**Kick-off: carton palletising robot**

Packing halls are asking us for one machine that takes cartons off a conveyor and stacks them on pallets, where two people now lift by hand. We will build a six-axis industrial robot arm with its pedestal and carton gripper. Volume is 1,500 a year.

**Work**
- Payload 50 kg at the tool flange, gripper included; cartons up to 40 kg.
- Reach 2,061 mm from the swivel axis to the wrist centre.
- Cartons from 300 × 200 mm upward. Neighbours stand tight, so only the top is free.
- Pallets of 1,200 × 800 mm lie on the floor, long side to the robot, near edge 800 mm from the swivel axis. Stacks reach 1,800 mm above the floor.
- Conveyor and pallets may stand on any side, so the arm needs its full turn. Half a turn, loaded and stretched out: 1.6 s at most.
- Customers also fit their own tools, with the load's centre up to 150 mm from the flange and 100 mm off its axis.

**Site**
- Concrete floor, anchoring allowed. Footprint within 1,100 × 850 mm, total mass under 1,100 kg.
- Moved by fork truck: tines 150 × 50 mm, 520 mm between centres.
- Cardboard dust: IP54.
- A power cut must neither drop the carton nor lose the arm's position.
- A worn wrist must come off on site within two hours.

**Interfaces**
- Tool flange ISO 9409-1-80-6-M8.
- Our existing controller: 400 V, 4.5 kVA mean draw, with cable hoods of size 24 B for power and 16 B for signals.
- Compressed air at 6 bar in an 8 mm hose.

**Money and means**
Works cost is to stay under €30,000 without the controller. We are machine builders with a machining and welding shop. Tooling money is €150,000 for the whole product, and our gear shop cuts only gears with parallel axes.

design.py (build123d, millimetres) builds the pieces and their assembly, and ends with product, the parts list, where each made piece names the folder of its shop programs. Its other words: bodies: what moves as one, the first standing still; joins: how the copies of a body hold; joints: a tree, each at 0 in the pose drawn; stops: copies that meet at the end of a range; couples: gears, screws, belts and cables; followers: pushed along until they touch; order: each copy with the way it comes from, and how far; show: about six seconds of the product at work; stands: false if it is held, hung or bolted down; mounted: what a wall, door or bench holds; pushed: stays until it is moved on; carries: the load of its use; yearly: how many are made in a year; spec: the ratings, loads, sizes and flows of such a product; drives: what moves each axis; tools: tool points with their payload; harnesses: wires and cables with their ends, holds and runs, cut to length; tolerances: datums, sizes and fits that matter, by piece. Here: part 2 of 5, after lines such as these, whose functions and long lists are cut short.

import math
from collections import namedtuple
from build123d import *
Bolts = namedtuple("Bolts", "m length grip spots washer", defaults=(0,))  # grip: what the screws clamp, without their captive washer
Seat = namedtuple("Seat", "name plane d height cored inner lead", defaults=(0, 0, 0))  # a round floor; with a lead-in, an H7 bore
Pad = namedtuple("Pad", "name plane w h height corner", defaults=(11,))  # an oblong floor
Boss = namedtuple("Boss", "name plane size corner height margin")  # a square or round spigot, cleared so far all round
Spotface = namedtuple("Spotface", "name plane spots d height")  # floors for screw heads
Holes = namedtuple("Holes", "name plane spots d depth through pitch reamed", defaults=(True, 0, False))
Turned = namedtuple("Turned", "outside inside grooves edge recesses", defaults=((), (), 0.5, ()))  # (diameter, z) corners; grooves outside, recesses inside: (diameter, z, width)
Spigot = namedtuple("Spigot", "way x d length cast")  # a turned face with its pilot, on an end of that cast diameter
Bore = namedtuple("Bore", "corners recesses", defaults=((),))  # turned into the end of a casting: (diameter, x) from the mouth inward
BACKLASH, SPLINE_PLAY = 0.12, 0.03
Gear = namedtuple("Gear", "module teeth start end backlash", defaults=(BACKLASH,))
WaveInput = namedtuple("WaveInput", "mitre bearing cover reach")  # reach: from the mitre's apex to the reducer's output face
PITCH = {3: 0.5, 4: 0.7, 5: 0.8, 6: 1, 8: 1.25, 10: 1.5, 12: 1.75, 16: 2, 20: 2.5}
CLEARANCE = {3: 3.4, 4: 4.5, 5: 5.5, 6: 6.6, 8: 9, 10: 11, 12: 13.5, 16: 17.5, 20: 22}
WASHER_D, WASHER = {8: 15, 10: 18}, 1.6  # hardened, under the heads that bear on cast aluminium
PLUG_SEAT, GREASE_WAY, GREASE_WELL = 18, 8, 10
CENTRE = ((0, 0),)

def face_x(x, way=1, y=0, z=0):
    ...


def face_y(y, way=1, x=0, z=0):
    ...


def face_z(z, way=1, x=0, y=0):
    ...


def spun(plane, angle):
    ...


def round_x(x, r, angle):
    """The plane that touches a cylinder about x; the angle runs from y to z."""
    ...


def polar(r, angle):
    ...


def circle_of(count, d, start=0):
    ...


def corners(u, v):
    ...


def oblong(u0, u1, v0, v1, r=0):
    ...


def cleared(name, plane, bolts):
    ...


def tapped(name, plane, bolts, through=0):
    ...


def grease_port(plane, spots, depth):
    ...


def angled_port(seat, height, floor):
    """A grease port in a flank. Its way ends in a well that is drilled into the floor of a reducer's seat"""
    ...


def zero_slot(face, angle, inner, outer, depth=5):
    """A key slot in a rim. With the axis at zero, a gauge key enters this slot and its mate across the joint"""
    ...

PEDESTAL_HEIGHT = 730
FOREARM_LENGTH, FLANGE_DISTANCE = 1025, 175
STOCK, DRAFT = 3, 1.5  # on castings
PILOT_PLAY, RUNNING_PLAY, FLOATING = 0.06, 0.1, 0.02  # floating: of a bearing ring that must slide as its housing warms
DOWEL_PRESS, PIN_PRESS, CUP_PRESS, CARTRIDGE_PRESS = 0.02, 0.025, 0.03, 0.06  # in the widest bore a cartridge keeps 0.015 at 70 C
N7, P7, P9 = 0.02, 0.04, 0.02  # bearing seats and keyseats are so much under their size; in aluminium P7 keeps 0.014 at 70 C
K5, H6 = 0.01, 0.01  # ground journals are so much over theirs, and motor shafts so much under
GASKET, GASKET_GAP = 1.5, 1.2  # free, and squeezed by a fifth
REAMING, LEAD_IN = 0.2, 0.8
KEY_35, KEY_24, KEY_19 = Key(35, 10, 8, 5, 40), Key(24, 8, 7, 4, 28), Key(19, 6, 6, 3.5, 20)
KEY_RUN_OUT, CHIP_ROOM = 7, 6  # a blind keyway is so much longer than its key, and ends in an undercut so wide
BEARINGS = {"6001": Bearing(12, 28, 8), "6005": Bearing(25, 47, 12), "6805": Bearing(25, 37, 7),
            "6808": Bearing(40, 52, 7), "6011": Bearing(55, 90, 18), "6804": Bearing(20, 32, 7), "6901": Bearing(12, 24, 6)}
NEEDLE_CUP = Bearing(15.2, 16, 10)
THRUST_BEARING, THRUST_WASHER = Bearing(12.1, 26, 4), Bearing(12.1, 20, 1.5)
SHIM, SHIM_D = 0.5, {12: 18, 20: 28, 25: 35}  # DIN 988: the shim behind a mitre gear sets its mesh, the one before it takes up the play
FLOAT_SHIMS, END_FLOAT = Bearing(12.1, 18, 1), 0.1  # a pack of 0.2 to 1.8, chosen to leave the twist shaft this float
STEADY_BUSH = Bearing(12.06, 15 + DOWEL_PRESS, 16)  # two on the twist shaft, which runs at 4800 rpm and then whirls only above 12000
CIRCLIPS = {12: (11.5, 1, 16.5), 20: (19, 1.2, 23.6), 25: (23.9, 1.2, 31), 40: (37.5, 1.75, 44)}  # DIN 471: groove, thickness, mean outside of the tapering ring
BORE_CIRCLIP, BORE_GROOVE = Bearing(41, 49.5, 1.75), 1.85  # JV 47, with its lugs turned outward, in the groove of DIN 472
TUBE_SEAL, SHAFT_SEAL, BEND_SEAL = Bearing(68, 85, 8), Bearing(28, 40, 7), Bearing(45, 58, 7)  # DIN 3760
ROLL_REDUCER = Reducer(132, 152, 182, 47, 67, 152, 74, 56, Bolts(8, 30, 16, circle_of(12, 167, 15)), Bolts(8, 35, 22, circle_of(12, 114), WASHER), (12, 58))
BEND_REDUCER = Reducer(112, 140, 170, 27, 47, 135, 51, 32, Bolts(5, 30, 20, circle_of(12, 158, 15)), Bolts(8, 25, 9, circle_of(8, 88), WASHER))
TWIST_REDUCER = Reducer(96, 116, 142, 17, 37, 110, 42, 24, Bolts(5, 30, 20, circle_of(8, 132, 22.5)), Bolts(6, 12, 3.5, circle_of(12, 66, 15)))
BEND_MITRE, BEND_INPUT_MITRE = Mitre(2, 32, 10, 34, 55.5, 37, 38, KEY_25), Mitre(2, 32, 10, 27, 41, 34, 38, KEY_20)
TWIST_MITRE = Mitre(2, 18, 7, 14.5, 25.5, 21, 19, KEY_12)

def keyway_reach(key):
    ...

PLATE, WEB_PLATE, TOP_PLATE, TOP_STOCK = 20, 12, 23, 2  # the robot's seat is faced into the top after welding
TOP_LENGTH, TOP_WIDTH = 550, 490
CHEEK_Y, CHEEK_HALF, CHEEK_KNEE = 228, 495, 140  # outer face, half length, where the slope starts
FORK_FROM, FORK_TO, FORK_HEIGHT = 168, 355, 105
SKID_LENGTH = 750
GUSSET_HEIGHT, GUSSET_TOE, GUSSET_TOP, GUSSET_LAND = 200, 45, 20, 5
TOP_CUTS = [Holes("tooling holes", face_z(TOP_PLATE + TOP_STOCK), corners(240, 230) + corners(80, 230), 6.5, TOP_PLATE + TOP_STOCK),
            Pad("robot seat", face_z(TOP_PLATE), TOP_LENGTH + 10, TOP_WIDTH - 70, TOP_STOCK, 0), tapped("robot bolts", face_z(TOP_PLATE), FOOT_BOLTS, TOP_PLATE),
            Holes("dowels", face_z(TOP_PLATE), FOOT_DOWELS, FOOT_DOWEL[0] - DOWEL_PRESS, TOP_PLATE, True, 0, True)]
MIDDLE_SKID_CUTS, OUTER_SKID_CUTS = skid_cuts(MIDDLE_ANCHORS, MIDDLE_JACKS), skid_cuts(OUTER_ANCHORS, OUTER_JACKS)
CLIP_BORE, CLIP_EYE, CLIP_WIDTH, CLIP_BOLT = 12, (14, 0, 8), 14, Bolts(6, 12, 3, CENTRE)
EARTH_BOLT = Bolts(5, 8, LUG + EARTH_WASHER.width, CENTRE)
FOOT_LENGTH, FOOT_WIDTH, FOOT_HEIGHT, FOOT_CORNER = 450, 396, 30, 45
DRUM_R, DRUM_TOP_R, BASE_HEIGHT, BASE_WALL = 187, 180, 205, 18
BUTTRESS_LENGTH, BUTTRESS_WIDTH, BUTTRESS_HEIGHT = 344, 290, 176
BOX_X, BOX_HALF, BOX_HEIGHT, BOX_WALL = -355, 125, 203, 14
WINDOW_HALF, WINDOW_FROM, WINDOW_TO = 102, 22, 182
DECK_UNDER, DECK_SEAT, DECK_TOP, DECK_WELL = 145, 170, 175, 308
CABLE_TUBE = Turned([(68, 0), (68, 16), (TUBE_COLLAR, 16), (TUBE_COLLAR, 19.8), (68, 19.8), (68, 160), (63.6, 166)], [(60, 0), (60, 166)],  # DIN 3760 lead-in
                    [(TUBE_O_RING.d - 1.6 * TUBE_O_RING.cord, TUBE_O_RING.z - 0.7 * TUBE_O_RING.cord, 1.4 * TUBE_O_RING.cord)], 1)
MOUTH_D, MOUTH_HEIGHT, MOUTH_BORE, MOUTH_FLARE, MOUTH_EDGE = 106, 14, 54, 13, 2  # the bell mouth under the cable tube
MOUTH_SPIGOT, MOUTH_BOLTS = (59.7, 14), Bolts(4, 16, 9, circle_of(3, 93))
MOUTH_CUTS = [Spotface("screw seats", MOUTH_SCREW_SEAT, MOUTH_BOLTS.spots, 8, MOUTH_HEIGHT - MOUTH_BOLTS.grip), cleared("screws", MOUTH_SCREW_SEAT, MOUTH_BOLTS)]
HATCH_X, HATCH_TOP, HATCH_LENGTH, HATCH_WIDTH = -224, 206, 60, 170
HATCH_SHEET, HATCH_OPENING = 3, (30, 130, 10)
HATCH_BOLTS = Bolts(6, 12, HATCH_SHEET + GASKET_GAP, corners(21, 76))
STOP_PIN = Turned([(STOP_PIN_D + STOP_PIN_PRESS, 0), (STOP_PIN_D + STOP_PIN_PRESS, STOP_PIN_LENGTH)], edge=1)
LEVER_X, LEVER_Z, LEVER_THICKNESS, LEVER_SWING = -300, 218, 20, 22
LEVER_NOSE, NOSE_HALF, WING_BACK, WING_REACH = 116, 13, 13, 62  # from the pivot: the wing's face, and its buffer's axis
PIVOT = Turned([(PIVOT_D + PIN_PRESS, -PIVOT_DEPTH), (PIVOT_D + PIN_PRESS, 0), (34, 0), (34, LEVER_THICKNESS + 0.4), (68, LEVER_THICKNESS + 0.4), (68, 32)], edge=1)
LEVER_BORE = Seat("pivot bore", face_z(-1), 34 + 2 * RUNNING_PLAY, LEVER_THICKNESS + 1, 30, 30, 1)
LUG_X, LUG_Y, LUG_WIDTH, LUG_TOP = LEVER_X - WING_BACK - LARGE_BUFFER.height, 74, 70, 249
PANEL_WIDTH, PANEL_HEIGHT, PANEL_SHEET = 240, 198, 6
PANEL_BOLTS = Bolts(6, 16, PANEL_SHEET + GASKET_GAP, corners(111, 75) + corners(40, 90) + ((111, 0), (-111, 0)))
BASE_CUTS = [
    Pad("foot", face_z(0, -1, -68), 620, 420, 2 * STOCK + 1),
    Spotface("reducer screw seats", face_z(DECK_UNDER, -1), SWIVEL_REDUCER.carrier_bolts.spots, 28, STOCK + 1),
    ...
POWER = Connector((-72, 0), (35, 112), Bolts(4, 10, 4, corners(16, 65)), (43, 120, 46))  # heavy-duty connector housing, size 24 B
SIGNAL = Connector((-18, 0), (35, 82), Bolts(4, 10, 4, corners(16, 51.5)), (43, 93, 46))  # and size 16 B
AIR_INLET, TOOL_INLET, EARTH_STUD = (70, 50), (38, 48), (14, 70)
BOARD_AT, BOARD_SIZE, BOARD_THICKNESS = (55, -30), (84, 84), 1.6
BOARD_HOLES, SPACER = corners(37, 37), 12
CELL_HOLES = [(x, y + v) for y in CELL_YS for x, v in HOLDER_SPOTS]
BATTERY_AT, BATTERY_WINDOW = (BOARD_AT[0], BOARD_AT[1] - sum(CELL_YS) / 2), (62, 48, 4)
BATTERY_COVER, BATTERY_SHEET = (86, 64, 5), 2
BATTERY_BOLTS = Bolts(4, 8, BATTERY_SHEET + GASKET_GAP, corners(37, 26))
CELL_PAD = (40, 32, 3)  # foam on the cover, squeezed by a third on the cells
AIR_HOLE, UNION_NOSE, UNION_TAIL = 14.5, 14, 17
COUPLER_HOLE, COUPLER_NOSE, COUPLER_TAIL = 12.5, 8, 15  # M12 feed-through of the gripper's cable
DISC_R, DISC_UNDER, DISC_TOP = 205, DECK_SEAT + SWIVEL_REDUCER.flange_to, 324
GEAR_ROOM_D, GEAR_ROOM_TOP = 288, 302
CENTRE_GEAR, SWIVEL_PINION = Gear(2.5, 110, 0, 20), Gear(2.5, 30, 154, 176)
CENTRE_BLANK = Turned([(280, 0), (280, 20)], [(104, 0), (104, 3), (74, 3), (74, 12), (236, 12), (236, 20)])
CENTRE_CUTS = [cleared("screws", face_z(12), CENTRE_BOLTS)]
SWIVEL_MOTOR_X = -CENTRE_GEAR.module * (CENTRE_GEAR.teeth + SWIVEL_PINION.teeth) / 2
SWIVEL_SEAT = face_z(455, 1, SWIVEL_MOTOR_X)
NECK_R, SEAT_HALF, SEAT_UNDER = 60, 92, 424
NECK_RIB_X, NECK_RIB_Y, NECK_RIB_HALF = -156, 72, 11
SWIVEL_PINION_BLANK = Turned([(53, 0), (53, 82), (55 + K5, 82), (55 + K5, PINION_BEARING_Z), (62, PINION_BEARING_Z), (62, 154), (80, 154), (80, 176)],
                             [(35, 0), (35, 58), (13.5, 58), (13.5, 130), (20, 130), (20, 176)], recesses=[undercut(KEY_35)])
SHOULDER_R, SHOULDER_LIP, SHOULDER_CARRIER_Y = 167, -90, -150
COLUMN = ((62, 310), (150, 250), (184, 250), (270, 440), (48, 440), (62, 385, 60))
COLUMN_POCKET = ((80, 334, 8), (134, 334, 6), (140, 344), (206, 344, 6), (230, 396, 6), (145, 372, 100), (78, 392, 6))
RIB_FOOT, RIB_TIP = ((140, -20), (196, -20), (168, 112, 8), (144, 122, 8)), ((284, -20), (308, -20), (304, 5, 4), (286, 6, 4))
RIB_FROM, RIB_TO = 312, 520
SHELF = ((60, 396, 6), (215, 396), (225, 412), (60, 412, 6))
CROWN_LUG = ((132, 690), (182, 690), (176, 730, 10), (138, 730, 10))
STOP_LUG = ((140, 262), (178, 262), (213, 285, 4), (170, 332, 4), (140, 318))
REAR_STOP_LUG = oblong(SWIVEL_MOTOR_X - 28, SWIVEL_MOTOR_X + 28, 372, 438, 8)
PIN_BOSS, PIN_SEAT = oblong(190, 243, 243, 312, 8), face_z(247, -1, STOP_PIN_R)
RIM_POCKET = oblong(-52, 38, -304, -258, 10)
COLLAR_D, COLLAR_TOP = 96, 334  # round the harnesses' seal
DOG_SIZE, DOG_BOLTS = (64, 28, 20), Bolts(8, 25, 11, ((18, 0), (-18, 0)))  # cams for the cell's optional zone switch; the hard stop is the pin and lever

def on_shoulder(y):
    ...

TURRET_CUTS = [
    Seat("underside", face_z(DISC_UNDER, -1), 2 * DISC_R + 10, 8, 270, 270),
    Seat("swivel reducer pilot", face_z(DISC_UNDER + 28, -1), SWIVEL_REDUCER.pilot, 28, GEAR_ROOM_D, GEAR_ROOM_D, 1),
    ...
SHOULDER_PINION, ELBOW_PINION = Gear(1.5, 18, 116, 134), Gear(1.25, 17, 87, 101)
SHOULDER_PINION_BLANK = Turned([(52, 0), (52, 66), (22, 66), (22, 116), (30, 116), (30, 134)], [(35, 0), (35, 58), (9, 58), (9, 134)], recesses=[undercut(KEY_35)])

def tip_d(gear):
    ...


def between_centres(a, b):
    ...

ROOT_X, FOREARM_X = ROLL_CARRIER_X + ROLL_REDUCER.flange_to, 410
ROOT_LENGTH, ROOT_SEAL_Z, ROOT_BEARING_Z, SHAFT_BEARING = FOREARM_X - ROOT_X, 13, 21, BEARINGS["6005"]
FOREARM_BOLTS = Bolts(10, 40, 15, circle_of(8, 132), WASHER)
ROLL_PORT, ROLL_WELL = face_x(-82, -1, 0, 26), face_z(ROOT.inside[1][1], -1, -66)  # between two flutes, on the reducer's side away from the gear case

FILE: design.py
ROOT_CUTS = [Spotface("flutes", face_z(16), ROLL_REDUCER.case_bolts.spots, 16, ROOT_LENGTH - 16), cleared("reducer screws", face_z(16), ROLL_REDUCER.case_bolts),
             tapped("forearm screws", face_z(ROOT_LENGTH), FOREARM_BOLTS), zero_slot(face_z(0, -1), 180, 85, 95, 10), *angled_port(ROLL_PORT, 9, ROLL_WELL)]
# Tube and wrist housing are one casting. With the wrist built onto it, it is a unit that comes off at the eight screws in its flutes.
FOREARM_SKIN = ((79, 428, 12), (50, 540, 200), (49, 760, 500), (46, 900, 100), (44, FOREARM_LENGTH - 20))  # radius, x, blend
FOREARM_BORE = ((41, 438, 6), (18, 443), (18, 464), (41, 482, 10), (41, 760), (38, 895, 10), (18, 928))  # a web carries the shafts' rear bearing
WEB_BORE = Bore([(SHAFT_BEARING.outside + FLOATING + 6, 440), (SHAFT_BEARING.outside + FLOATING, 444), (SHAFT_BEARING.outside + FLOATING, 470)])
FOREARM_SPIGOT = Spigot(-1, FOREARM_X, 100 - PILOT_PLAY, 6, 162)
FOREARM_BOSSES, BOSS_TOP = (595, 808), 63
FLUTE_FLOOR, FLUTE_WIDTH, FLUTE_LENGTH = 56, 26, 120
FOREARM_CLIP = spun(face_z(BOSS_TOP, 1, FOREARM_BOSSES[1]), -90)
FOREARM_CUTS = [
    cleared("root screws", face_x(FOREARM_X, -1), FOREARM_BOLTS),
    *[Pad("flute", round_x(FOREARM_X + FOREARM_BOLTS.grip + FLUTE_LENGTH / 2, FLUTE_FLOOR, a), FLUTE_LENGTH, FLUTE_WIDTH, 24, 4.5) for a in range(0, 360, 45)],
    *[Seat("boss face", face_z(BOSS_TOP, 1, x), 40, STOCK + 1) for x in FOREARM_BOSSES],
    tapped("boss threads", face_z(BOSS_TOP), CLIP_BOLT._replace(spots=[(x, 0) for x in FOREARM_BOSSES])),
]

# ---------------------------------------------------------------- wrist; the origin is the wrist centre

HEAD_R, HEAD_NEAR, HEAD_FAR, HEAD_FLANGE_R, HEAD_FLANGE_Y, HEAD_ROOM = 62, 46, -51, 86, -35, 74
HEAD_FRONT, HEAD_WINDOW, HEAD_BACK = 46, 48, -41  # the shaft's bearings go in through the window
FRONT_COVER, FRONT_BOLTS = (66, 82), Bolts(4, 8, 2, corners(28, 19))
BEND_CARRIER_Y = HEAD_FAR - BEND_REDUCER.flange_to
CARTRIDGE_D, HEAD_PORT = 40, face_z(HEAD_R - 4)
HEAD_CUTS = [
    Seat("reducer face", face_y(HEAD_FAR, -1), 2 * HEAD_FLANGE_R + 6, 6, 70, 70),
    zero_slot(face_y(HEAD_FAR, -1), 270, 80, 90),
    Seat("reducer pilot", face_y(HEAD_FAR + 5, -1), BEND_REDUCER.pilot, 5, 70, 70, 0.5),
    tapped("reducer screws", face_y(HEAD_FAR, -1), BEND_REDUCER.case_bolts)._replace(depth=17),
    Seat("near face", face_y(HEAD_NEAR), 2 * HEAD_R + 6, 6),
    Seat("cartridge bore", face_y(30), CARTRIDGE_D, 16, 30, 30, 0.5),
    Pad("front face", face_x(HEAD_FRONT, 1, 16), 100, 110, 22),
    tapped("cover screws", face_x(HEAD_FRONT), FRONT_BOLTS),
    Spotface("plug seat", HEAD_PORT, CENTRE, PLUG_SEAT, 5),
    grease_port(HEAD_PORT, CENTRE, 23),
]
HEAD_BEARINGS = BEND_MITRE.back + SHIM, BEND_MITRE.back + SHIM + 2 * SHAFT_BEARING.width  # from and to, behind the wrist centre
HEAD_BORE = Bore([(d, FOREARM_LENGTH + x) for d, x in ((HEAD_WINDOW, HEAD_FLANGE_R), (HEAD_WINDOW, HEAD_BACK - 8), (SHAFT_BEARING.outside - N7, HEAD_BACK - 10),
                                                       (SHAFT_BEARING.outside - N7, -HEAD_BEARINGS[1]), (42, -HEAD_BEARINGS[1]), (42, -104))],
                 [(BORE_CIRCLIP.outside, FOREARM_LENGTH - HEAD_BEARINGS[0], BORE_GROOVE)])
# Shafts: z runs out from the apex of their mitre gear. Each long shaft ends in a spline, and a sleeve joins it to a stub that stays in the elbow. All
# The splines have 20 degree teeth of full depth, and a neck for the hob's run-out, where DIN 5480 has 30 degrees
BEND_TAIL, TWIST_TAIL, TWIST_NOSE, BEND_NOSE, BEND_END, TWIST_END = 602, 623, 625, 645, 845.4, 862.5  # tails of the shafts; noses and ends of the stubs
BEND_SPLINE, BEND_STUB_SPLINE = (Gear(0.8, 29, z, z + 12, SPLINE_PLAY) for z in (BEND_TAIL - 12, BEND_NOSE))
TWIST_SPLINE, TWIST_STUB_SPLINE = (Gear(0.5, 21, z, z + 10, SPLINE_PLAY) for z in (TWIST_TAIL - 10, TWIST_NOSE))
BEND_NECK_D, BEND_NECK, TWIST_NECK_D, TWIST_NECK, SLEEVE_FLOAT = 21, 9, 9.1, 6, 1
BEND_SHOULDERS = BEND_SPLINE.start - BEND_NECK, BEND_STUB_SPLINE.end + BEND_NECK  # each sleeve floats between two shoulders
TWIST_SHOULDERS = TWIST_SPLINE.start - TWIST_NECK, TWIST_STUB_SPLINE.end + TWIST_NECK
WEB_BEARING_Z, STUB_BEARING_Z = 566, FOREARM_LENGTH - ROOT_X - ROOT_BEARING_Z - SHAFT_BEARING.width
CUP_SEAT, SEALED_SEAT = NEEDLE_CUP.outside - CUP_PRESS, 14  # at the splines a seal stands before the cup
SEAL_TRACK = (27.9, STUB_BEARING_Z + SHAFT_BEARING.width, 696)  # hardened and ground: diameter, from, to
BEND_SHAFT = Turned([(25 + K5, 30), (25 + K5, HEAD_BEARINGS[1]), (28, HEAD_BEARINGS[1]), (28, WEB_BEARING_Z), (25 + K5, WEB_BEARING_Z), (25 + K5, BEND_SHOULDERS[0]),
                     (tip_d(BEND_SPLINE), BEND_SPLINE.start), (tip_d(BEND_SPLINE), BEND_TAIL)],
                    [(CUP_SEAT, 30), (CUP_SEAT, 40.5), (14, 40.5), (14, BEND_TAIL - SEALED_SEAT), (CUP_SEAT, BEND_TAIL - SEALED_SEAT), (CUP_SEAT, BEND_TAIL)],
                    [(23.9, 32.2, 1.3), (23.9, WEB_BEARING_Z + SHAFT_BEARING.width, 1.3), (BEND_NECK_D, BEND_SHOULDERS[0], BEND_NECK)], 0.3)
BEND_STUB = Turned([(tip_d(BEND_SPLINE), BEND_NOSE), (tip_d(BEND_SPLINE), BEND_STUB_SPLINE.end), (25 + K5, BEND_SHOULDERS[1]), (25 + K5, SEAL_TRACK[1]),
                    SEAL_TRACK[:2], (SEAL_TRACK[0], 800), (25 - FLOATING, 806), (25 - FLOATING, BEND_END)],  # the cone leads the seal on, DIN 3760
                   [(CUP_SEAT, BEND_NOSE), (CUP_SEAT, BEND_NOSE + SEALED_SEAT), (14, BEND_NOSE + SEALED_SEAT), (14, 835), (CUP_SEAT, 835), (CUP_SEAT, BEND_END)],
                   [(BEND_NECK_D, BEND_STUB_SPLINE.end, BEND_NECK), (23.9, STUB_BEARING_Z - 1.3, 1.3), (23.9, 842, 1.3)], 0.3)
STEADY_DEPTH = 120  # from each end
STEADY_BORES = {"drill": (15 - REAMING, STEADY_DEPTH + 1), "relief": (15.5, STEADY_DEPTH - STEADY_BUSH.width), "seat": (15, STEADY_DEPTH)}  # from each end: diameter, depth
TAIL_CIRCLIP_Z, NOSE_CIRCLIP_Z = BEND_TAIL + END_FLOAT + THRUST_WASHER.width + FLOAT_SHIMS.width, BEND_NOSE - THRUST_WASHER.width - CIRCLIPS[12][1]
TWIST_SHAFT = Turned([(12, 11.5), (12, TWIST_SHOULDERS[0]), (tip_d(TWIST_SPLINE), TWIST_SPLINE.start), (tip_d(TWIST_SPLINE), TWIST_TAIL)], (),
                     [(11.5, 12.9, 1.1), (11.5, TAIL_CIRCLIP_Z - 0.1, 1.1), (TWIST_NECK_D, TWIST_SHOULDERS[0], TWIST_NECK)], 0.3)
TWIST_STUB = Turned([(tip_d(TWIST_SPLINE), TWIST_NOSE), (tip_d(TWIST_SPLINE), TWIST_STUB_SPLINE.end), (12, TWIST_SHOULDERS[1]), (12, TWIST_END)], (),
                    [(TWIST_NECK_D, TWIST_STUB_SPLINE.end, TWIST_NECK), (11.5, NOSE_CIRCLIP_Z, 1.1), (11.5, 860, 1.1)], 0.3)
CROSS_BEARINGS = (26, 55)
CROSS_SHAFT = Turned([(12 + K5, 11.5), (12 + K5, 34), (15, 34), (15, CROSS_BEARINGS[1]), (12 + K5, CROSS_BEARINGS[1]), (12 + K5, 81.5)], (), [(11.5, 12.9, 1.1), (11.5, 79, 1.1)], 0.3)


def mitre_key_z(mitre):
    return (mitre.front + mitre.back) / 2


def sleeve_blank(d, spline, shoulders):
    bore, length = round(spline.module * (spline.teeth - 1.6), 1), shoulders[1] - shoulders[0] - SLEEVE_FLOAT
    return Turned([(d, 0), (d, length)], [(bore, 0), (bore, length)], edge=0.3)


BEND_SLEEVE, TWIST_SLEEVE = sleeve_blank(32, BEND_SPLINE, BEND_SHOULDERS), sleeve_blank(17, TWIST_SPLINE, TWIST_SHOULDERS)
BEND_KEYS, TWIST_KEYS, CROSS_KEYS = (mitre_key_z(BEND_MITRE), 833.7), (mitre_key_z(TWIST_MITRE), 854), (mitre_key_z(TWIST_MITRE), 72)
# The tilting body's support bearing lies behind a lip seal. Its outer ring is pressed against a shoulder; its inner ring floats on the upper cartridge,
# whose collar is the seal's track. The cartridge ends 2 mm short of the gears.
BEND_SEAL_Y, SUPPORT_Y, CARTRIDGE_END, GEAR_FLOOR = 49.5, 58, 66, 67
CARTRIDGE_BORE = 28.03  # pressing the cartridge in closes it by 0.02, so the outer rings still slide
CARTRIDGE = Turned([(CARTRIDGE_D + CARTRIDGE_PRESS, 26), (CARTRIDGE_D + CARTRIDGE_PRESS, HEAD_NEAR), (BEND_SEAL.bore, HEAD_NEAR), (BEND_SEAL.bore, SUPPORT_Y - 2),
                    (43, SUPPORT_Y - 0.5), (40 - FLOATING, SUPPORT_Y - 0.5), (40 - FLOATING, CARTRIDGE_END - 1), (38.8, CARTRIDGE_END)],
                   [(CARTRIDGE_BORE, 26), (CARTRIDGE_BORE, 34), (24, 34), (24, CROSS_BEARINGS[1] - END_FLOAT), (CARTRIDGE_BORE, CROSS_BEARINGS[1] - END_FLOAT),
                    (CARTRIDGE_BORE, CARTRIDGE_END)], edge=0.3)
CROSS_GEAR, IDLER = Gear(2, 20, 68, 79), Gear(2, 26, 68, 79)
IDLER_BEARING_Y, IDLER_CIRCLIP_Y = 70, 78
CROSS_GEAR_BLANK = Turned([(17, 63), (17, 64), (21, 64), (21, CROSS_GEAR.start), (44, CROSS_GEAR.start), (44, CROSS_GEAR.end)], [(12, 63), (12, CROSS_GEAR.end)], edge=0.3)
IDLER_BLANK = Turned([(tip_d(IDLER), IDLER.start), (tip_d(IDLER), IDLER.end)], [(24, IDLER.start), (24, IDLER_BEARING_Y), (28 - K5, IDLER_BEARING_Y), (28 - K5, IDLER.end)])
IDLER_PIN = Turned([(12 + PIN_PRESS, 50), (12 + PIN_PRESS, GEAR_FLOOR), (16, GEAR_FLOOR), (16, IDLER_BEARING_Y), (12 - K5, IDLER_BEARING_Y), (12 - K5, 82.7)], (),
                   [(11.5, IDLER_CIRCLIP_Y, 1.1)], 0.3)  # the cover keeps it in
IDLER_DROP = between_centres(CROSS_GEAR, IDLER)
CROSS_DROP = 2 * IDLER_DROP
TOOL_FLANGE_THICKNESS = 10
TWIST_SEAT_Z = -FLANGE_DISTANCE + TOOL_FLANGE_THICKNESS + TWIST_REDUCER.flange_to
BEND_INPUT = WaveInput(BEND_INPUT_MITRE, "6804", 56, -BEND_CARRIER_Y)
TWIST_INPUT = WaveInput(TWIST_MITRE, "6901", 40, FLANGE_DISTANCE - TOOL_FLANGE_THICKNESS - CROSS_DROP)
SKIRT_R, SKIRT_TOP, TUNNEL_R = 73, -112, 27
SIDE_HALF, SIDE_IN, SIDE_OUT, SIDE_TOP = 48, 47.5, 83, 58
COVER_OUTLINE = ((-46, 127, 6), (-43, -34, 12), (-24, -56, 12), (24, -56, 12), (43, -34, 12), (46, 127, 6))  # v runs downward
COVER_THICKNESS, COVER_BEVEL = 10, 5
COVER_BOLTS = Bolts(5, 12, 4, ((-18, -44), (18, -44), (-36, 8), (36, 8), (-37, 104), (37, 104)))
COVER_PORTS = ((0, -20), (0, 72))
COVER_CUTS = [Spotface("screw seats", face_z(COVER_BOLTS.grip), COVER_BOLTS.spots, 10, 6), cleared("screws", face_z(COVER_BOLTS.grip), COVER_BOLTS),
              grease_port(face_z(COVER_THICKNESS), COVER_PORTS, COVER_THICKNESS)]
TONGUE_Y, TONGUE_HALF, TONGUE_TOP = -74, 46, -93
TONGUE_BOLTS = Bolts(8, 40, 22, ((-34, -103), (34, -103), (-11, -113), (11, -113)), WASHER)
TONGUE_DOWELS, TONGUE_DOWEL = ((-36, -119), (36, -119)), (8, 24)  # they line the fork up and carry the bend torque
DOWEL_PLAY, DOWEL_POSITION = 0.04, 0.02  # the cheek slips over them; each piece has both holes cut in one set-up, within this zone
TWIST_PORT = face_x(-34, -1, 0, -100)  # into the twist reducer's mitre room, from a notch in the back of the skirt
TILTING_CUTS = [
    Pad("reducer face", face_z(TWIST_SEAT_Z, -1), 170, 190, STOCK),
    Seat("reducer pilot", face_z(TWIST_SEAT_Z + 5.5, -1), TWIST_REDUCER.pilot, 5.5, 0, 0, 0.5),
    Seat("mitre room", face_z(-CROSS_DROP, -1), 43, -TWIST_SEAT_Z - CROSS_DROP - 5),
    tapped("reducer screws", face_z(TWIST_SEAT_Z, -1), TWIST_REDUCER.case_bolts),
    zero_slot(face_z(TWIST_SEAT_Z, -1), 180, 67, 77),
    Pad("cover face", face_y(SIDE_OUT, 1, 0, -35), 120, 220, 9),
    Seat("idler room", face_y(GEAR_FLOOR, 1, 0, -IDLER_DROP), tip_d(IDLER) + 6, SIDE_OUT - GEAR_FLOOR),
    Seat("upper gear room", face_y(GEAR_FLOOR), 56, SIDE_OUT - GEAR_FLOOR),
    Seat("lower gear room", face_y(HEAD_NEAR, 1, 0, -CROSS_DROP), 47, SIDE_OUT - HEAD_NEAR),
    Seat("way for the cartridge", face_y(GEAR_FLOOR - 3), 48, 3),
    Seat("cartridge bore", face_y(0, 1, 0, -CROSS_DROP), CARTRIDGE_D, HEAD_NEAR, 0, 0, 0.5),
    Holes("idler pin", face_y(GEAR_FLOOR, 1, 0, -IDLER_DROP), CENTRE, 12, GEAR_FLOOR - SIDE_IN, True, 0, True),
    tapped("cover screws", face_y(SIDE_OUT), COVER_BOLTS),
    Pad("cheek face", face_y(TONGUE_Y, -1, 0, -110), 110, 60, 5),
    Seat("seal seat", face_y(BEND_SEAL_Y + BEND_SEAL.width, -1), BEND_SEAL.outside, BEND_SEAL.width + 0.5, 0, 0, 2),
    Seat("support bearing seat", face_y(SUPPORT_Y + BEARINGS["6808"].width, -1), BEARINGS["6808"].outside - P7, SUPPORT_Y - BEND_SEAL_Y, 0, 0, 0.5),
    Holes("dowels", face_y(TONGUE_Y, -1), TONGUE_DOWELS, TONGUE_DOWEL[0] - DOWEL_PRESS, TONGUE_DOWEL[1] / 2, False, 0, True),
    tapped("cheek screws", face_y(TONGUE_Y, -1), TONGUE_BOLTS),
    Pad("plug seat", Plane(TWIST_PORT.location * Pos(0, -4)), PLUG_SEAT, PLUG_SEAT + 8, 36, 6),
    grease_port(TWIST_PORT, CENTRE, 14),
]
DISH_R, DISH_BORE, DISH_RIM, DISH_OUT = 93, 175, -56, -114
WRIST_CLIP = face_y(DISH_OUT, -1, -CLIP_EYE[0], -20)
OUTPUT_SCREW_SEAT = face_y(BEND_CARRIER_Y - BEND_REDUCER.carrier_bolts.grip, -1)
CHEEK_CUTS = [
    Seat("output pilot", face_y(BEND_CARRIER_Y), BEND_REDUCER.carrier, 4, 0, 0, 0.5),
    Pad("tongue face", face_y(TONGUE_Y, 1, 0, -120), 130, 60, 21),
    Holes("dowels", face_y(TONGUE_Y), [(x, -z) for x, z in TONGUE_DOWELS], TONGUE_DOWEL[0] + DOWEL_PLAY, TONGUE_DOWEL[1] / 2 + 1, False, 0, True),
    zero_slot(face_y(DISH_RIM), 180, 84, 97),
    Spotface("output screw seats", OUTPUT_SCREW_SEAT, BEND_REDUCER.carrier_bolts.spots, 16, 9),
    cleared("output screws", OUTPUT_SCREW_SEAT, BEND_REDUCER.carrier_bolts),
    Spotface("tongue screw seats", face_y(TONGUE_Y - TONGUE_BOLTS.grip, -1), TONGUE_BOLTS.spots, 16, 12),
    cleared("tongue screws", face_y(TONGUE_Y - TONGUE_BOLTS.grip, -1), TONGUE_BOLTS),
    tapped("clip screw", WRIST_CLIP, CLIP_BOLT, BEND_CARRIER_Y - DISH_OUT),
]

# ---------------------------------------------------------------- tool flange, ISO 9409-1-80-6-M8, and gripper

TOOL_FLANGE = Turned([(100, 0), (100, 6), (106, 6), (106, 13)], [(50, 0), (50, 7), (30, 7), (30, 10), (96, 10), (96, 13)])
TOOL_BOLTS, TOOL_DOWEL = Bolts(8, 20, 12, circle_of(6, 80, 30)), ((40, 0),)
FLANGE_CUTS = [
    Spotface("screw seats", face_z(6.5, -1), TWIST_REDUCER.carrier_bolts.spots, 11, 6.5),
    cleared("screws", face_z(6.5, -1), TWIST_REDUCER.carrier_bolts),
    tapped("tool screws", face_z(0, -1), TOOL_BOLTS, TOOL_FLANGE_THICKNESS),
    Holes("dowel", face_z(0, -1), TOOL_DOWEL, 8 - DOWEL_PRESS, TOOL_FLANGE_THICKNESS, True, 0, True),
    zero_slot(face_z(0, -1), 180, 46, 54),
]
ADAPTER = (120, 120, 12)
COLUMN_SIZE, COLUMN_WALL, COLUMN_HEIGHT, COLUMN_PLAY = 120, 4, 62, 0.2
LID, CHAMBER, SOLE, FOAM = (300, 430, 8), (280, 410, 35), 6, 20
CHAMBER_WALL = 12
ADAPTER_PILOT = Boss("pilot", face_z(ADAPTER[2]), 50 - PILOT_PLAY, 25 - PILOT_PLAY / 2, 4, 60)
ADAPTER_PLUG = Boss("plug", face_z(0, -1), COLUMN_SIZE - 2 * (COLUMN_WALL + COLUMN_PLAY), 4, 14, 8)  # it stands in the column
COLUMN_BOLTS = Bolts(6, 16, COLUMN_WALL + COLUMN_PLAY, ((33, 0), (-33, 0)))  # two in each side: with them the gripper comes off whole


def sides(size, z):
    return [Plane((*polar(size / 2, a), z), x_dir=(*polar(1, a + 90), 0), z_dir=(*polar(1, a), 0)) for a in range(0, 360, 90)]


COLUMN_SIDES = sides(COLUMN_SIZE, COLUMN_HEIGHT - ADAPTER_PLUG.height / 2)
COLUMN_CLIP = sides(COLUMN_SIZE, 40)[2]
CHAMBER_BOLTS = Bolts(5, 50, LID[2] + GASKET_GAP + CHAMBER[2], corners(134, 180) + corners(134, 60) + corners(60, 199))
SUCTION_HOLES = tuple((36 * i, 36 * j) for i in range(-3, 4) for j in range(-5, 6))
# The foam is pressed 6 mm onto the carton, and the valve of each uncovered cell shuts. With 0.3 l/min through the board under each cell,
# all 77 cells hold 2650 N at 65 kPa, and the 35 on a 300 x 200 carton 1370 N at 74 kPa; a full load weighs 400 N.
FOAM_CELL, VALVE_THREAD, VALVE_BORE, VALVE_BODY = 26, 5, 2, (8, 10)
# Four spacers under the column's corners hold plate and lid apart against the vacuum. They stop just short of the lid, so the gasket is squeezed first.
POST_SPOTS, POST_THREAD, POST_BODY, POST_SOCKET = corners(54, 54), 5, (8, 36), 10
EJECTOR_AT, EJECTOR_TURN, EJECTOR_SIZE, EJECTOR_THREAD = (70, -178), 48, (24, 80, 48), (13.157, 1.337)  # G1/4
EJECTOR_END = EJECTOR_SIZE[1] - EJECTOR_SIZE[0] / 2
EJECTOR_INLET, EJECTOR_SOCKET = (0, EJECTOR_END + 6, 12), (0, EJECTOR_END + 6, 34)
ADAPTER_CUTS = [ADAPTER_PILOT, ADAPTER_PLUG, Spotface("screw seats", face_z(0, -1), TOOL_BOLTS.spots, 15, ADAPTER_PLUG.height), cleared("flange screws", face_z(0, -1), TOOL_BOLTS),
                Holes("dowel", face_z(ADAPTER[2]), TOOL_DOWEL, 8, 11, False, 0, True)]
ADAPTER_SIDE_CUTS = [tapped("column screws", side, COLUMN_BOLTS) for side in sides(ADAPTER_PLUG.size, -ADAPTER_PLUG.height / 2)]
COLUMN_CUTS = [*[cleared("column screws", side, COLUMN_BOLTS) for side in COLUMN_SIDES], tapped("clip screw", COLUMN_CLIP, CLIP_BOLT, COLUMN_WALL)]
LID_CUTS = [cleared("chamber screws", face_z(LID[2]), CHAMBER_BOLTS._replace(grip=LID[2])),
            Holes("ejector port", face_z(LID[2]), (EJECTOR_AT,), EJECTOR_THREAD[0], LID[2], True, EJECTOR_THREAD[1])]
SOLE_CUTS = [tapped("chamber screws", face_z(SOLE), CHAMBER_BOLTS, SOLE), Holes("valves", face_z(SOLE), SUCTION_HOLES, VALVE_THREAD, SOLE, True, PITCH[VALVE_THREAD]),
             Holes("spacers", face_z(SOLE), POST_SPOTS, POST_THREAD, SOLE, True, PITCH[POST_THREAD])]
LONG_WALL_CUTS = [Holes("screws", face_z(CHAMBER[2]), ((-180, 0), (-60, 0), (60, 0), (180, 0)), CLEARANCE[5], CHAMBER[2])]
SHORT_WALL_CUTS = [Holes("screws", face_z(CHAMBER[2]), ((-60, 0), (60, 0)), CLEARANCE[5], CHAMBER[2])]
DOG_CUTS = [Spotface("screw seats", face_z(DOG_BOLTS.grip), DOG_BOLTS.spots, 15, 9), cleared("screws", face_z(DOG_BOLTS.grip), DOG_BOLTS)]
PANEL_CUTS = [*[tapped("socket screws", face_z(PANEL_SHEET, 1, *socket.at), socket.bolts, PANEL_SHEET) for socket in (POWER, SIGNAL)],
              Holes("board spacers", face_z(PANEL_SHEET, 1, *BOARD_AT), BOARD_HOLES, 3, PANEL_SHEET, True, PITCH[3]),
              tapped("battery cover screws", face_z(PANEL_SHEET, 1, *BATTERY_AT), BATTERY_BOLTS, PANEL_SHEET),
              tapped("earth screw", face_z(PANEL_SHEET, 1, *EARTH_STUD), EARTH_BOLT, PANEL_SHEET)]


# ---------------------------------------------------------------- features that many pieces share; each acts on the part being built

def outline(points):
    """The face within corners (u, v) or (u, v, radius)."""
    spots, runs = [Vector(p[0], p[1]) for p in points], []
    for k, (p, here) in enumerate(zip(points, spots)):
        if len(p) < 3 or not p[2]:
            runs.append([here])
            continue
        back, on = (spots[k - 1] - here).normalized(), (spots[(k + 1) % len(spots)] - here).normalized()
        half = math.acos(back.dot(on)) / 2
        leg = p[2] / math.tan(half)
        runs.append([here + back * leg, here + (back + on).normalized() * (p[2] / math.sin(half) - p[2]), here + on * leg])
    edges = []
    for run, after in zip(runs, runs[1:] + runs[:1]):
        if len(run) == 3:
            edges.append(Edge.make_three_point_arc(*run))
        edges.append(Edge.make_line(run[-1], after[0]))
    face = Face(Wire(edges))
    return face if face.normal_at().Z > 0 else outline(points[::-1])


def raised(points, plane, height, draft=0, mode=Mode.ADD):
    extrude(plane * outline(points), amount=height, taper=draft, mode=mode)


def revolved(points, plane=Plane.XY, mode=Mode.ADD):
    """Corners (radius, height) turned about the plane's normal."""
    revolve(plane * (Plane.XZ * outline(points)), Axis(plane.origin, plane.z_dir), mode=mode)


def ring(d, bore, start, end, plane=Plane.XY, mode=Mode.ADD):
    revolved(oblong(bore / 2, d / 2, start, end), plane, mode)


def broken(points, edge):
    """A closed, anticlockwise run of corners, with its square outside corners chamfered."""
    out = []
    for before, here, after in zip(points[-1:] + points[:-1], points, points[1:] + points[:1]):
        a, b = (Vector(*here) - Vector(*before)).normalized(), (Vector(*after) - Vector(*here)).normalized()
        if here[0] > 0 and a.cross(b).Z > 0.9:
            out += [(here[0] - a.X * edge, here[1] - a.Y * edge), (here[0] + b.X * edge, here[1] + b.Y * edge)]
        else:
            out.append(here)
    return out


def half_section(shape):
    inside = shape.inside or [(0, shape.outside[0][1]), (0, shape.outside[-1][1])]
    return broken([(d / 2, z) for d, z in [*shape.outside, *inside[::-1]]], shape.edge)


def turned(shape):
    revolved(half_section(shape))
    for d, z, width in shape.grooves:
        ring(d + 6, d, z, z + width, mode=Mode.SUBTRACT)
    for d, z, width in shape.recesses:
        ring(d, 0, z, z + width, mode=Mode.SUBTRACT)


def drilled_depth(holes):
    return holes.depth + (0 if holes.through else math.ceil(2 * holes.pitch) + 2 * holes.reamed)

def cutters(cut):
    """What one machined feature takes away."""
    if isinstance(cut, Pad):
        return [cut.plane * Solid.extrude(outline(oblong(-cut.w / 2, cut.w / 2, -cut.h / 2, cut.h / 2, cut.corner)), (0, 0, cut.height))]
    if isinstance(cut, Boss):
        island = Face(Wire.make_circle(cut.corner)) if cut.size == 2 * cut.corner else outline(centred(cut.size, cut.size, cut.corner))
        spigot, around = (Solid.extrude(face, (0, 0, cut.height)) for face in (island, outline(centred(*[cut.size + 2 * cut.margin] * 2))))
        return [cut.plane * (around - spigot.chamfer(LEAD_IN, None, spigot.edges().group_by(Axis.Z)[-1]))]
    r = cut.d / 2
    if isinstance(cut, Holes):
        side = [(r, -cut.depth), (r, 0)]
        if drilled_depth(cut) > cut.depth:
            drill = r - (cut.pitch + REAMING * cut.reamed) / 2
            side = [(drill, -drilled_depth(cut)), (drill, -cut.depth), *side]
    elif isinstance(cut, Seat) and cut.lead:
        side = [(r, 0), (r, cut.height - cut.lead), (r + cut.lead, cut.height)]
    else:
        side = [(r, 0), (r, cut.height)]
    tool = Solid.revolve(Plane.XZ * outline([(0, side[0][1]), *side, (0, side[-1][1])]), 360, Axis.Z)
    return [cut.plane.location * Pos(u, v) * tool for u, v in getattr(cut, "spots", CENTRE)]


def machined(cuts):
    for cut in cuts:
        add(cutters(cut), mode=Mode.SUBTRACT)


def flank(module, teeth, backlash=BACKLASH):
    """(radius, half angle of the tooth) from root to tip of a 20 degree involute."""
    pitch_r, pressure = module * teeth / 2, math.radians(20)
    points = []
    for height, flare in ((-1.25, 0.16), (-1, 0.03), (-0.6, 0), (-0.2, 0), (0.2, 0), (0.6, 0), (1, 0)):
        r = pitch_r + height * module
        roll = math.acos(min(1, pitch_r * math.cos(pressure) / r))
        half = (math.pi * module / 2 - backlash) / (2 * pitch_r) + math.tan(pressure) - pressure - math.tan(roll) + roll
        points.append((r, math.degrees(half + flare * module / r)))
    return points


def toothed(gear):
    side, step = flank(gear.module, gear.teeth, gear.backlash), 360 / gear.teeth
    left, right = [Vector(*polar(r, a)) for r, a in side], [Vector(*polar(r, step - a)) for r, a in side]
    mouth = Vector(*polar(side[-1][0] + gear.module, step / 2))
    gap = Face(Wire([Edge.make_spline(left), Edge.make_line(left[-1], mouth), Edge.make_line(mouth, right[-1]),
                     Edge.make_spline(right[::-1]), Edge.make_line(right[0], left[0])]))
    with Locations((0, 0, gear.start)), PolarLocations(0, gear.teeth):
        add(Solid.extrude(gap, (0, 0, gear.end - gear.start)), mode=Mode.SUBTRACT)


def spline_bore(spline):
    """The corners of a sleeve's broached bore, which clears the tips of the shaft's teeth."""
    *side, (tip, half) = flank(spline.module, spline.teeth, 0)[1:]
    side.append((tip + 0.15 * spline.module, half))
    tooth = [(r, -a) for r, a in side] + side[::-1]
    return [polar(r, a + k * 360 / spline.teeth) for k in range(spline.teeth) for r, a in tooth]


def keyway_end(shape):
    """A keyway runs out in the undercut, or else goes right through."""
    return shape.recesses[0][1] + CHIP_ROOM / 2 if shape.recesses else shape.outside[-1][1]


def keyway(key, start, end):
    raised(oblong(0, keyway_reach(key), -key.w / 2, key.w / 2), face_z(start), end - start, mode=Mode.SUBTRACT)


def key_floor(key, z):
    return Plane((key.shaft / 2 - key.sunk, 0, z), x_dir=(0, 0, 1), z_dir=(1, 0, 0))


def keyseat(key, z):
    with BuildSketch(key_floor(key, z)) as slot:
        SlotOverall(key.length, key.w - P9)
    extrude(slot.sketch, amount=key.h, mode=Mode.SUBTRACT)


def blend(part, radius):
    """Rounds the inside corners that a casting has so far."""
    body, sides, sharp = part.solid(), {}, []
    for face in body.faces():
        for edge in face.edges():
            sides.setdefault(edge, []).append(face)
    for edge, faces in sides.items():
        if len(faces) == 2:
            a, b = (face.normal_at(edge @ 0.5) for face in faces)
            if a.dot(b) < 0.97 and body.is_inside(edge @ 0.5 + (a - b).normalized() * 0.2):
                sharp.append(edge)
    fillet(sharp, radius)


def plate(points, thickness, cuts=()):
    with BuildPart() as part:
        raised(points, Plane.XY, thickness)
        machined(cuts)
    return part.part


def centred(length, width, r=0):
    return oblong(-length / 2, length / 2, -width / 2, width / 2, r)


def gasket(outside, opening, bolts):
    """A rubber frame; its outside and its opening are (length, width, corner)"""
    with BuildPart() as part:
        with BuildSketch():
            RectangleRounded(*outside)
            RectangleRounded(*opening, mode=Mode.SUBTRACT)
            with Locations(*bolts.spots):
                Circle(CLEARANCE[bolts.m] / 2, mode=Mode.SUBTRACT)
        extrude(amount=GASKET)
    return part.part


def finished(casting, cores, cuts):
    with BuildPart() as part:
        add(casting)
        for core in cores:
            add(core, mode=Mode.SUBTRACT)
        machined(cuts)
    return part.part


def lathe_piece(shape, gear=None, key=None, cuts=()):
    with BuildPart() as part:
        turned(shape)
        if key:
            keyway(key, shape.outside[0][1], keyway_end(shape))
        machined(cuts)
        if gear:
            toothed(gear)
    return part.part


def shaft(shape, key, seats, spline=None):
    with BuildPart() as part:
        turned(shape)
        for z in seats:
            keyseat(key, z)
        if spline:
            toothed(spline)
    return part.part


def spline_sleeve(shape, spline):
    with BuildPart() as part:
        turned(shape)
        raised(spline_bore(spline), Plane.XY, shape.outside[-1][1], mode=Mode.SUBTRACT)
    return part.part


# ---------------------------------------------------------------- pedestal

def pedestal_top_blank():
    return plate(centred(TOP_LENGTH, TOP_WIDTH, 6), TOP_PLATE + TOP_STOCK)


def make_pedestal_top():
    return finished(pedestal_top_blank(), [], TOP_CUTS)


def make_pedestal_cheek():
    half = [(FORK_FROM, PLATE), (FORK_FROM, FORK_HEIGHT, 5), (FORK_TO, FORK_HEIGHT, 5), (FORK_TO, PLATE), (CHEEK_HALF, PLATE),
            (CHEEK_HALF, CHEEK_KNEE), (TOP_LENGTH / 2, PEDESTAL_HEIGHT - TOP_PLATE)]
    return plate(half + [(-p[0], *p[1:]) for p in half[::-1]], PLATE)


def make_pedestal_web():
    return plate(oblong(PLATE - CHEEK_Y, CHEEK_Y - PLATE, FORK_HEIGHT, PEDESTAL_HEIGHT - TOP_PLATE), WEB_PLATE)


def make_pocket_wall():
    return plate(oblong(PLATE - CHEEK_Y, CHEEK_Y - PLATE, PLATE, FORK_HEIGHT), WEB_PLATE)


def make_middle_skid():
    return plate(centred(2 * FORK_FROM, SKID_LENGTH, 12), PLATE, MIDDLE_SKID_CUTS)


def make_outer_skid():
    return plate(centred(CHEEK_HALF - FORK_TO, SKID_LENGTH, 5), PLATE, OUTER_SKID_CUTS)


def make_gusset():
    reach = SKID_LENGTH / 2 - CHEEK_Y - GUSSET_LAND
    return plate([(0, 0), (reach, 0), (reach, GUSSET_TOE), (GUSSET_TOP, GUSSET_HEIGHT), (0, GUSSET_HEIGHT)], PLATE)


# ---------------------------------------------------------------- base

def base_casting():
    sole, roof = face_z(-STOCK), face_z(BOX_HEIGHT)
    with BuildPart() as part:
        raised(centred(BUTTRESS_LENGTH, BUTTRESS_WIDTH, 32), sole, BUTTRESS_HEIGHT + STOCK, 3)
        fillet(part.edges().group_by(Axis.Z)[-1], 10)
        raised(oblong(BOX_X - 5.5, -100, -BOX_HALF, BOX_HALF), sole, BOX_HEIGHT + STOCK, 1.1)
        fillet(part.edges().group_by(Axis.Z)[-1].filter_by(Axis.X), 8)
        revolved([(0, -STOCK), (DRUM_R, -STOCK), (DRUM_TOP_R, BASE_HEIGHT, 8), (0, BASE_HEIGHT)])
        raised(centred(FOOT_LENGTH, FOOT_WIDTH, FOOT_CORNER), sole, FOOT_HEIGHT + 2 + STOCK, 2)
        foot = part.faces().filter_by(Plane.XY).filter_by_position(Axis.Z, FOOT_HEIGHT, FOOT_HEIGHT + STOCK)
        fillet(foot.edges().filter_by(lambda e: abs(e.center().Y) > 160 and e.center().length > 196 or e.center().X > 200), 4)
        blend(part, 8)
        raised(centred(HATCH_LENGTH + 2, HATCH_WIDTH + 2, 10), face_z(BOX_HEIGHT, 1, HATCH_X), HATCH_TOP + STOCK - BOX_HEIGHT, 3)
        revolved([(0, BOX_HEIGHT), (32, BOX_HEIGHT), (29, LEVER_Z + STOCK), (0, LEVER_Z + STOCK)], face_z(0, 1, LEVER_X))
        for y in (LUG_Y, -LUG_Y):
            raised(oblong(BOX_X - 1.5, LUG_X + STOCK + 1, y - LUG_WIDTH / 2, y + LUG_WIDTH / 2, 3), roof, LUG_TOP - BOX_HEIGHT, 1.1)
        revolved([(0, DECK_TOP), (DECK_WELL / 2, DECK_TOP, 3), (DECK_WELL / 2 + 2, BASE_HEIGHT + 1), (0, BASE_HEIGHT + 1)], mode=Mode.SUBTRACT)
    return part.part


def base_cores():
    """The room for the harness, open underneath, behind, at the hatch and round the axis"""
    r, ceiling = DRUM_R - BASE_WALL, DECK_UNDER - STOCK
    with BuildPart() as core:
        revolved([(0, -40), (r - 4, -40), (r, -STOCK), (r - 6, ceiling, 15), (30, ceiling), (28, DECK_TOP + 25), (0, DECK_TOP + 25)])
        raised(oblong(BOX_WALL - BOX_HALF + 3, BOX_HALF - BOX_WALL - 3, BOX_WALL, WINDOW_TO, 8), face_x(BOX_X + 16), 160)
        raised(oblong(-90, 90, BOX_WALL, ceiling - 10, 8), face_x(-190), 70)
        raised(oblong(-WINDOW_HALF, WINDOW_HALF, WINDOW_FROM, WINDOW_TO, 8), face_x(BOX_X - 10), 30)
        raised(oblong(BOX_X - 50, BOX_X - 2, -WINDOW_HALF - 8, WINDOW_HALF + 8), face_z(-STOCK), WINDOW_TO + 10, 1.1)
        raised(centred(*HATCH_OPENING), face_z(WINDOW_TO - 2, 1, HATCH_X), 60, DRAFT)
    return [core.part]


def make_base():
    return finished(base_casting(), base_cores(), BASE_CUTS)


def make_connector_plate():
    with BuildPart() as part:
        with BuildSketch():
            RectangleRounded(PANEL_WIDTH, PANEL_HEIGHT, 8)
            for socket in (POWER, SIGNAL):
                with Locations(socket.at):
                    RectangleRounded(*socket.window, 2, mode=Mode.SUBTRACT)
            with Locations(BATTERY_AT):
                RectangleRounded(*BATTERY_WINDOW, mode=Mode.SUBTRACT)
            with Locations(TOOL_INLET):
                Circle(COUPLER_HOLE / 2, mode=Mode.SUBTRACT)
            with Locations(AIR_INLET):
                Circle(AIR_HOLE / 2, mode=Mode.SUBTRACT)
            with Locations(*PANEL_BOLTS.spots):
                Circle(CLEARANCE[PANEL_BOLTS.m] / 2, mode=Mode.SUBTRACT)
        extrude(amount=PANEL_SHEET)
        machined(PANEL_CUTS)
    return part.part


def make_hatch_cover():
    return plate(centred(HATCH_LENGTH, HATCH_WIDTH, 9), HATCH_SHEET, [cleared("screws", face_z(HATCH_SHEET), HATCH_BOLTS)])


def make_hatch_gasket():
    return gasket((HATCH_LENGTH, HATCH_WIDTH, 9), HATCH_OPENING, HATCH_BOLTS)


def make_connector_gasket():
    return gasket((PANEL_WIDTH, PANEL_HEIGHT, 8), (2 * WINDOW_HALF, WINDOW_TO - WINDOW_FROM, 8), PANEL_BOLTS)


def make_battery_cover():
    return plate(centred(*BATTERY_COVER), BATTERY_SHEET, [cleared("screws", face_z(BATTERY_SHEET), BATTERY_BOLTS)])


def make_battery_gasket():
    return gasket(BATTERY_COVER, BATTERY_WINDOW, BATTERY_BOLTS)


def make_cell_pad():
    return plate(centred(*CELL_PAD[:2], 2), CELL_PAD[2])


def make_battery_board():
    top = face_z(BOARD_THICKNESS)
    return plate(centred(*BOARD_SIZE), BOARD_THICKNESS, [Holes("screws", top, BOARD_HOLES, 3.2, BOARD_THICKNESS), Holes("holder", top, CELL_HOLES, 2.6, BOARD_THICKNESS)])


def make_cable_tube():
    return lathe_piece(CABLE_TUBE)


def make_bell_mouth():
    (spigot, length), bore, rim = MOUTH_SPIGOT, MOUTH_BORE / 2, MOUTH_D / 2
    with BuildPart() as part:
        revolved([(bore, -MOUTH_HEIGHT, MOUTH_FLARE), (rim, -MOUTH_HEIGHT, MOUTH_EDGE), (rim, 0), (spigot / 2, 0), (spigot / 2, length - LEAD_IN),
                  (spigot / 2 - LEAD_IN, length), (bore + LEAD_IN, length), (bore, length - LEAD_IN)])
        machined(MOUTH_CUTS)
    return part.part


def lever_outline():
    """The nose lies along x. Each wing's back stands square to its buffer once the lever has swung."""
    wing = [(*tuple(Vector(u, v).rotate(Axis.Z, -LEVER_SWING))[:2], r) for u, v, r in ((8, 80, 8), (-WING_BACK, 80, 3), (-WING_BACK, 34, 8))]
    half = [(LEVER_NOSE, NOSE_HALF, 5), (66, NOSE_HALF, 30), (34, 28, 10), *wing, (-30, 22, 14)]
    return half + [(u, -v, r) for u, v, r in half[::-1]]


def make_stop_lever():
    return plate(lever_outline(), LEVER_THICKNESS, [LEVER_BORE])


def make_stop_pin():
    return lathe_piece(STOP_PIN)


def make_lever_pivot():
    return lathe_piece(PIVOT)


def make_centre_gear():
    return lathe_piece(CENTRE_BLANK, CENTRE_GEAR, cuts=CENTRE_CUTS)


def make_swivel_pinion():
    return lathe_piece(SWIVEL_PINION_BLANK, SWIVEL_PINION, KEY_35)


# ---------------------------------------------------------------- turret

def wedge(under, top, half):
    """A slab's outline across the parting, thinning toward both sides for draft."""
    fall = half * math.tan(math.radians(1.1))
    return (-half, under + fall), (0, under), (half, under + fall), (half, top - fall), (0, top), (-half, top - fall)


def turret_casting():
    right, left = face_y(0, -1), face_y(0)
    with BuildPart() as motor_seat:
        for plane, way in ((right, 1), (left, -1)):
            raised(oblong(SWIVEL_MOTOR_X - SEAT_HALF, SWIVEL_MOTOR_X + SEAT_HALF, way * SEAT_UNDER, way * (SWIVEL_SEAT.origin.Z + 5)), plane, SEAT_HALF, DRAFT)
        fillet([e for e in motor_seat.edges().filter_by(Axis.Z) if abs(e.center().Y) > 1], 22)
    with BuildPart() as part:
        ring(2 * DISC_R, 0, DISC_UNDER - 10, DISC_TOP + 5)
        raised(wedge(DISC_UNDER - 5.7, DISC_TOP, DISC_R + 5), face_x(-DISC_R - 5), 2 * DISC_R + 10, mode=Mode.INTERSECT)
        fillet(part.edges().filter_by(GeomType.ELLIPSE).filter_by_position(Axis.Z, DISC_TOP - 10, DISC_TOP), 4)
        revolved([(0, 255), (NECK_R, 255, 16), (NECK_R, SEAT_UNDER - 8, 12), (NECK_R + 16, SEAT_UNDER + 8), (0, SEAT_UNDER + 8)], face_z(0, 1, SWIVEL_MOTOR_X))
        blend(part, 8)
        add(motor_seat.part)
        raised(oblong(NECK_RIB_X - NECK_RIB_HALF, NECK_RIB_X + NECK_RIB_HALF, -SEAT_UNDER - 10, 12 - DISC_TOP), left, NECK_RIB_Y, DRAFT)
        raised(COLUMN, right, 88, DRAFT)
        raised(CROWN_LUG, right, 80, 3)
        raised(COLUMN_POCKET, right.offset(26), 63, -2, Mode.SUBTRACT)
        revolved([(0, -STOCK), (121, -STOCK), (122, 0), (SHOULDER_R + 1, 0), (SHOULDER_R - 1.5, STOCK - SHOULDER_LIP), (0, STOCK - SHOULDER_LIP)], on_shoulder(0))
        raised(STOP_LUG, right, 151, DRAFT)
        raised(REAR_STOP_LUG, right, 164, DRAFT)
        raised(PIN_BOSS, right, 26, DRAFT)
        raised([(x, -z, r) for x, z, r in PIN_BOSS], left, 26, DRAFT)
        raised(RIM_POCKET, left.offset(DISC_R - 13), 14, -4, Mode.SUBTRACT)
        revolved([(0, DISC_TOP - 5), (COLLAR_D / 2 + 6, DISC_TOP - 5), (COLLAR_D / 2, COLLAR_TOP - 1, 3), (0, COLLAR_TOP + 2)])
        raised([(p[0], -p[1], *p[2:]) for p in SHELF], left, 55, 2)
        loft([face_z(RIB_FROM) * outline(RIB_FOOT), face_z(RIB_TO) * outline(RIB_TIP)], ruled=True)
    return part.part


def turret_cores():
    """The swivel's gear room with the pinion's well, and the shoulder reducer's recess"""
    with BuildPart() as gear_room:
        revolved([(0, 190), (GEAR_ROOM_D / 2, 195), (GEAR_ROOM_D / 2, GEAR_ROOM_TOP, 4), (35, GEAR_ROOM_TOP), (35, 368), (0, 370)])
        revolved([(0, 268), (42, 268, 3), (42, 498), (0, 500)], face_z(0, 1, SWIVEL_MOTOR_X))
    with BuildPart() as recess:
        revolved([(0, -35), (51, -35), (54, 0), (54, 28), (119.5, 28), (119.5, 63), (146, 63), (146, 93), (143, 125), (0, 125)], on_shoulder(0))
    return [gear_room.part, recess.part]


def make_turret():
    return finished(turret_casting(), turret_cores(), TURRET_CUTS)


def make_swivel_dog():
    return plate(centred(*DOG_SIZE[:2]), DOG_SIZE[2], DOG_CUTS)


def make_shoulder_pinion():
    return lathe_piece(SHOULDER_PINION_BLANK, SHOULDER_PINION, KEY_35)
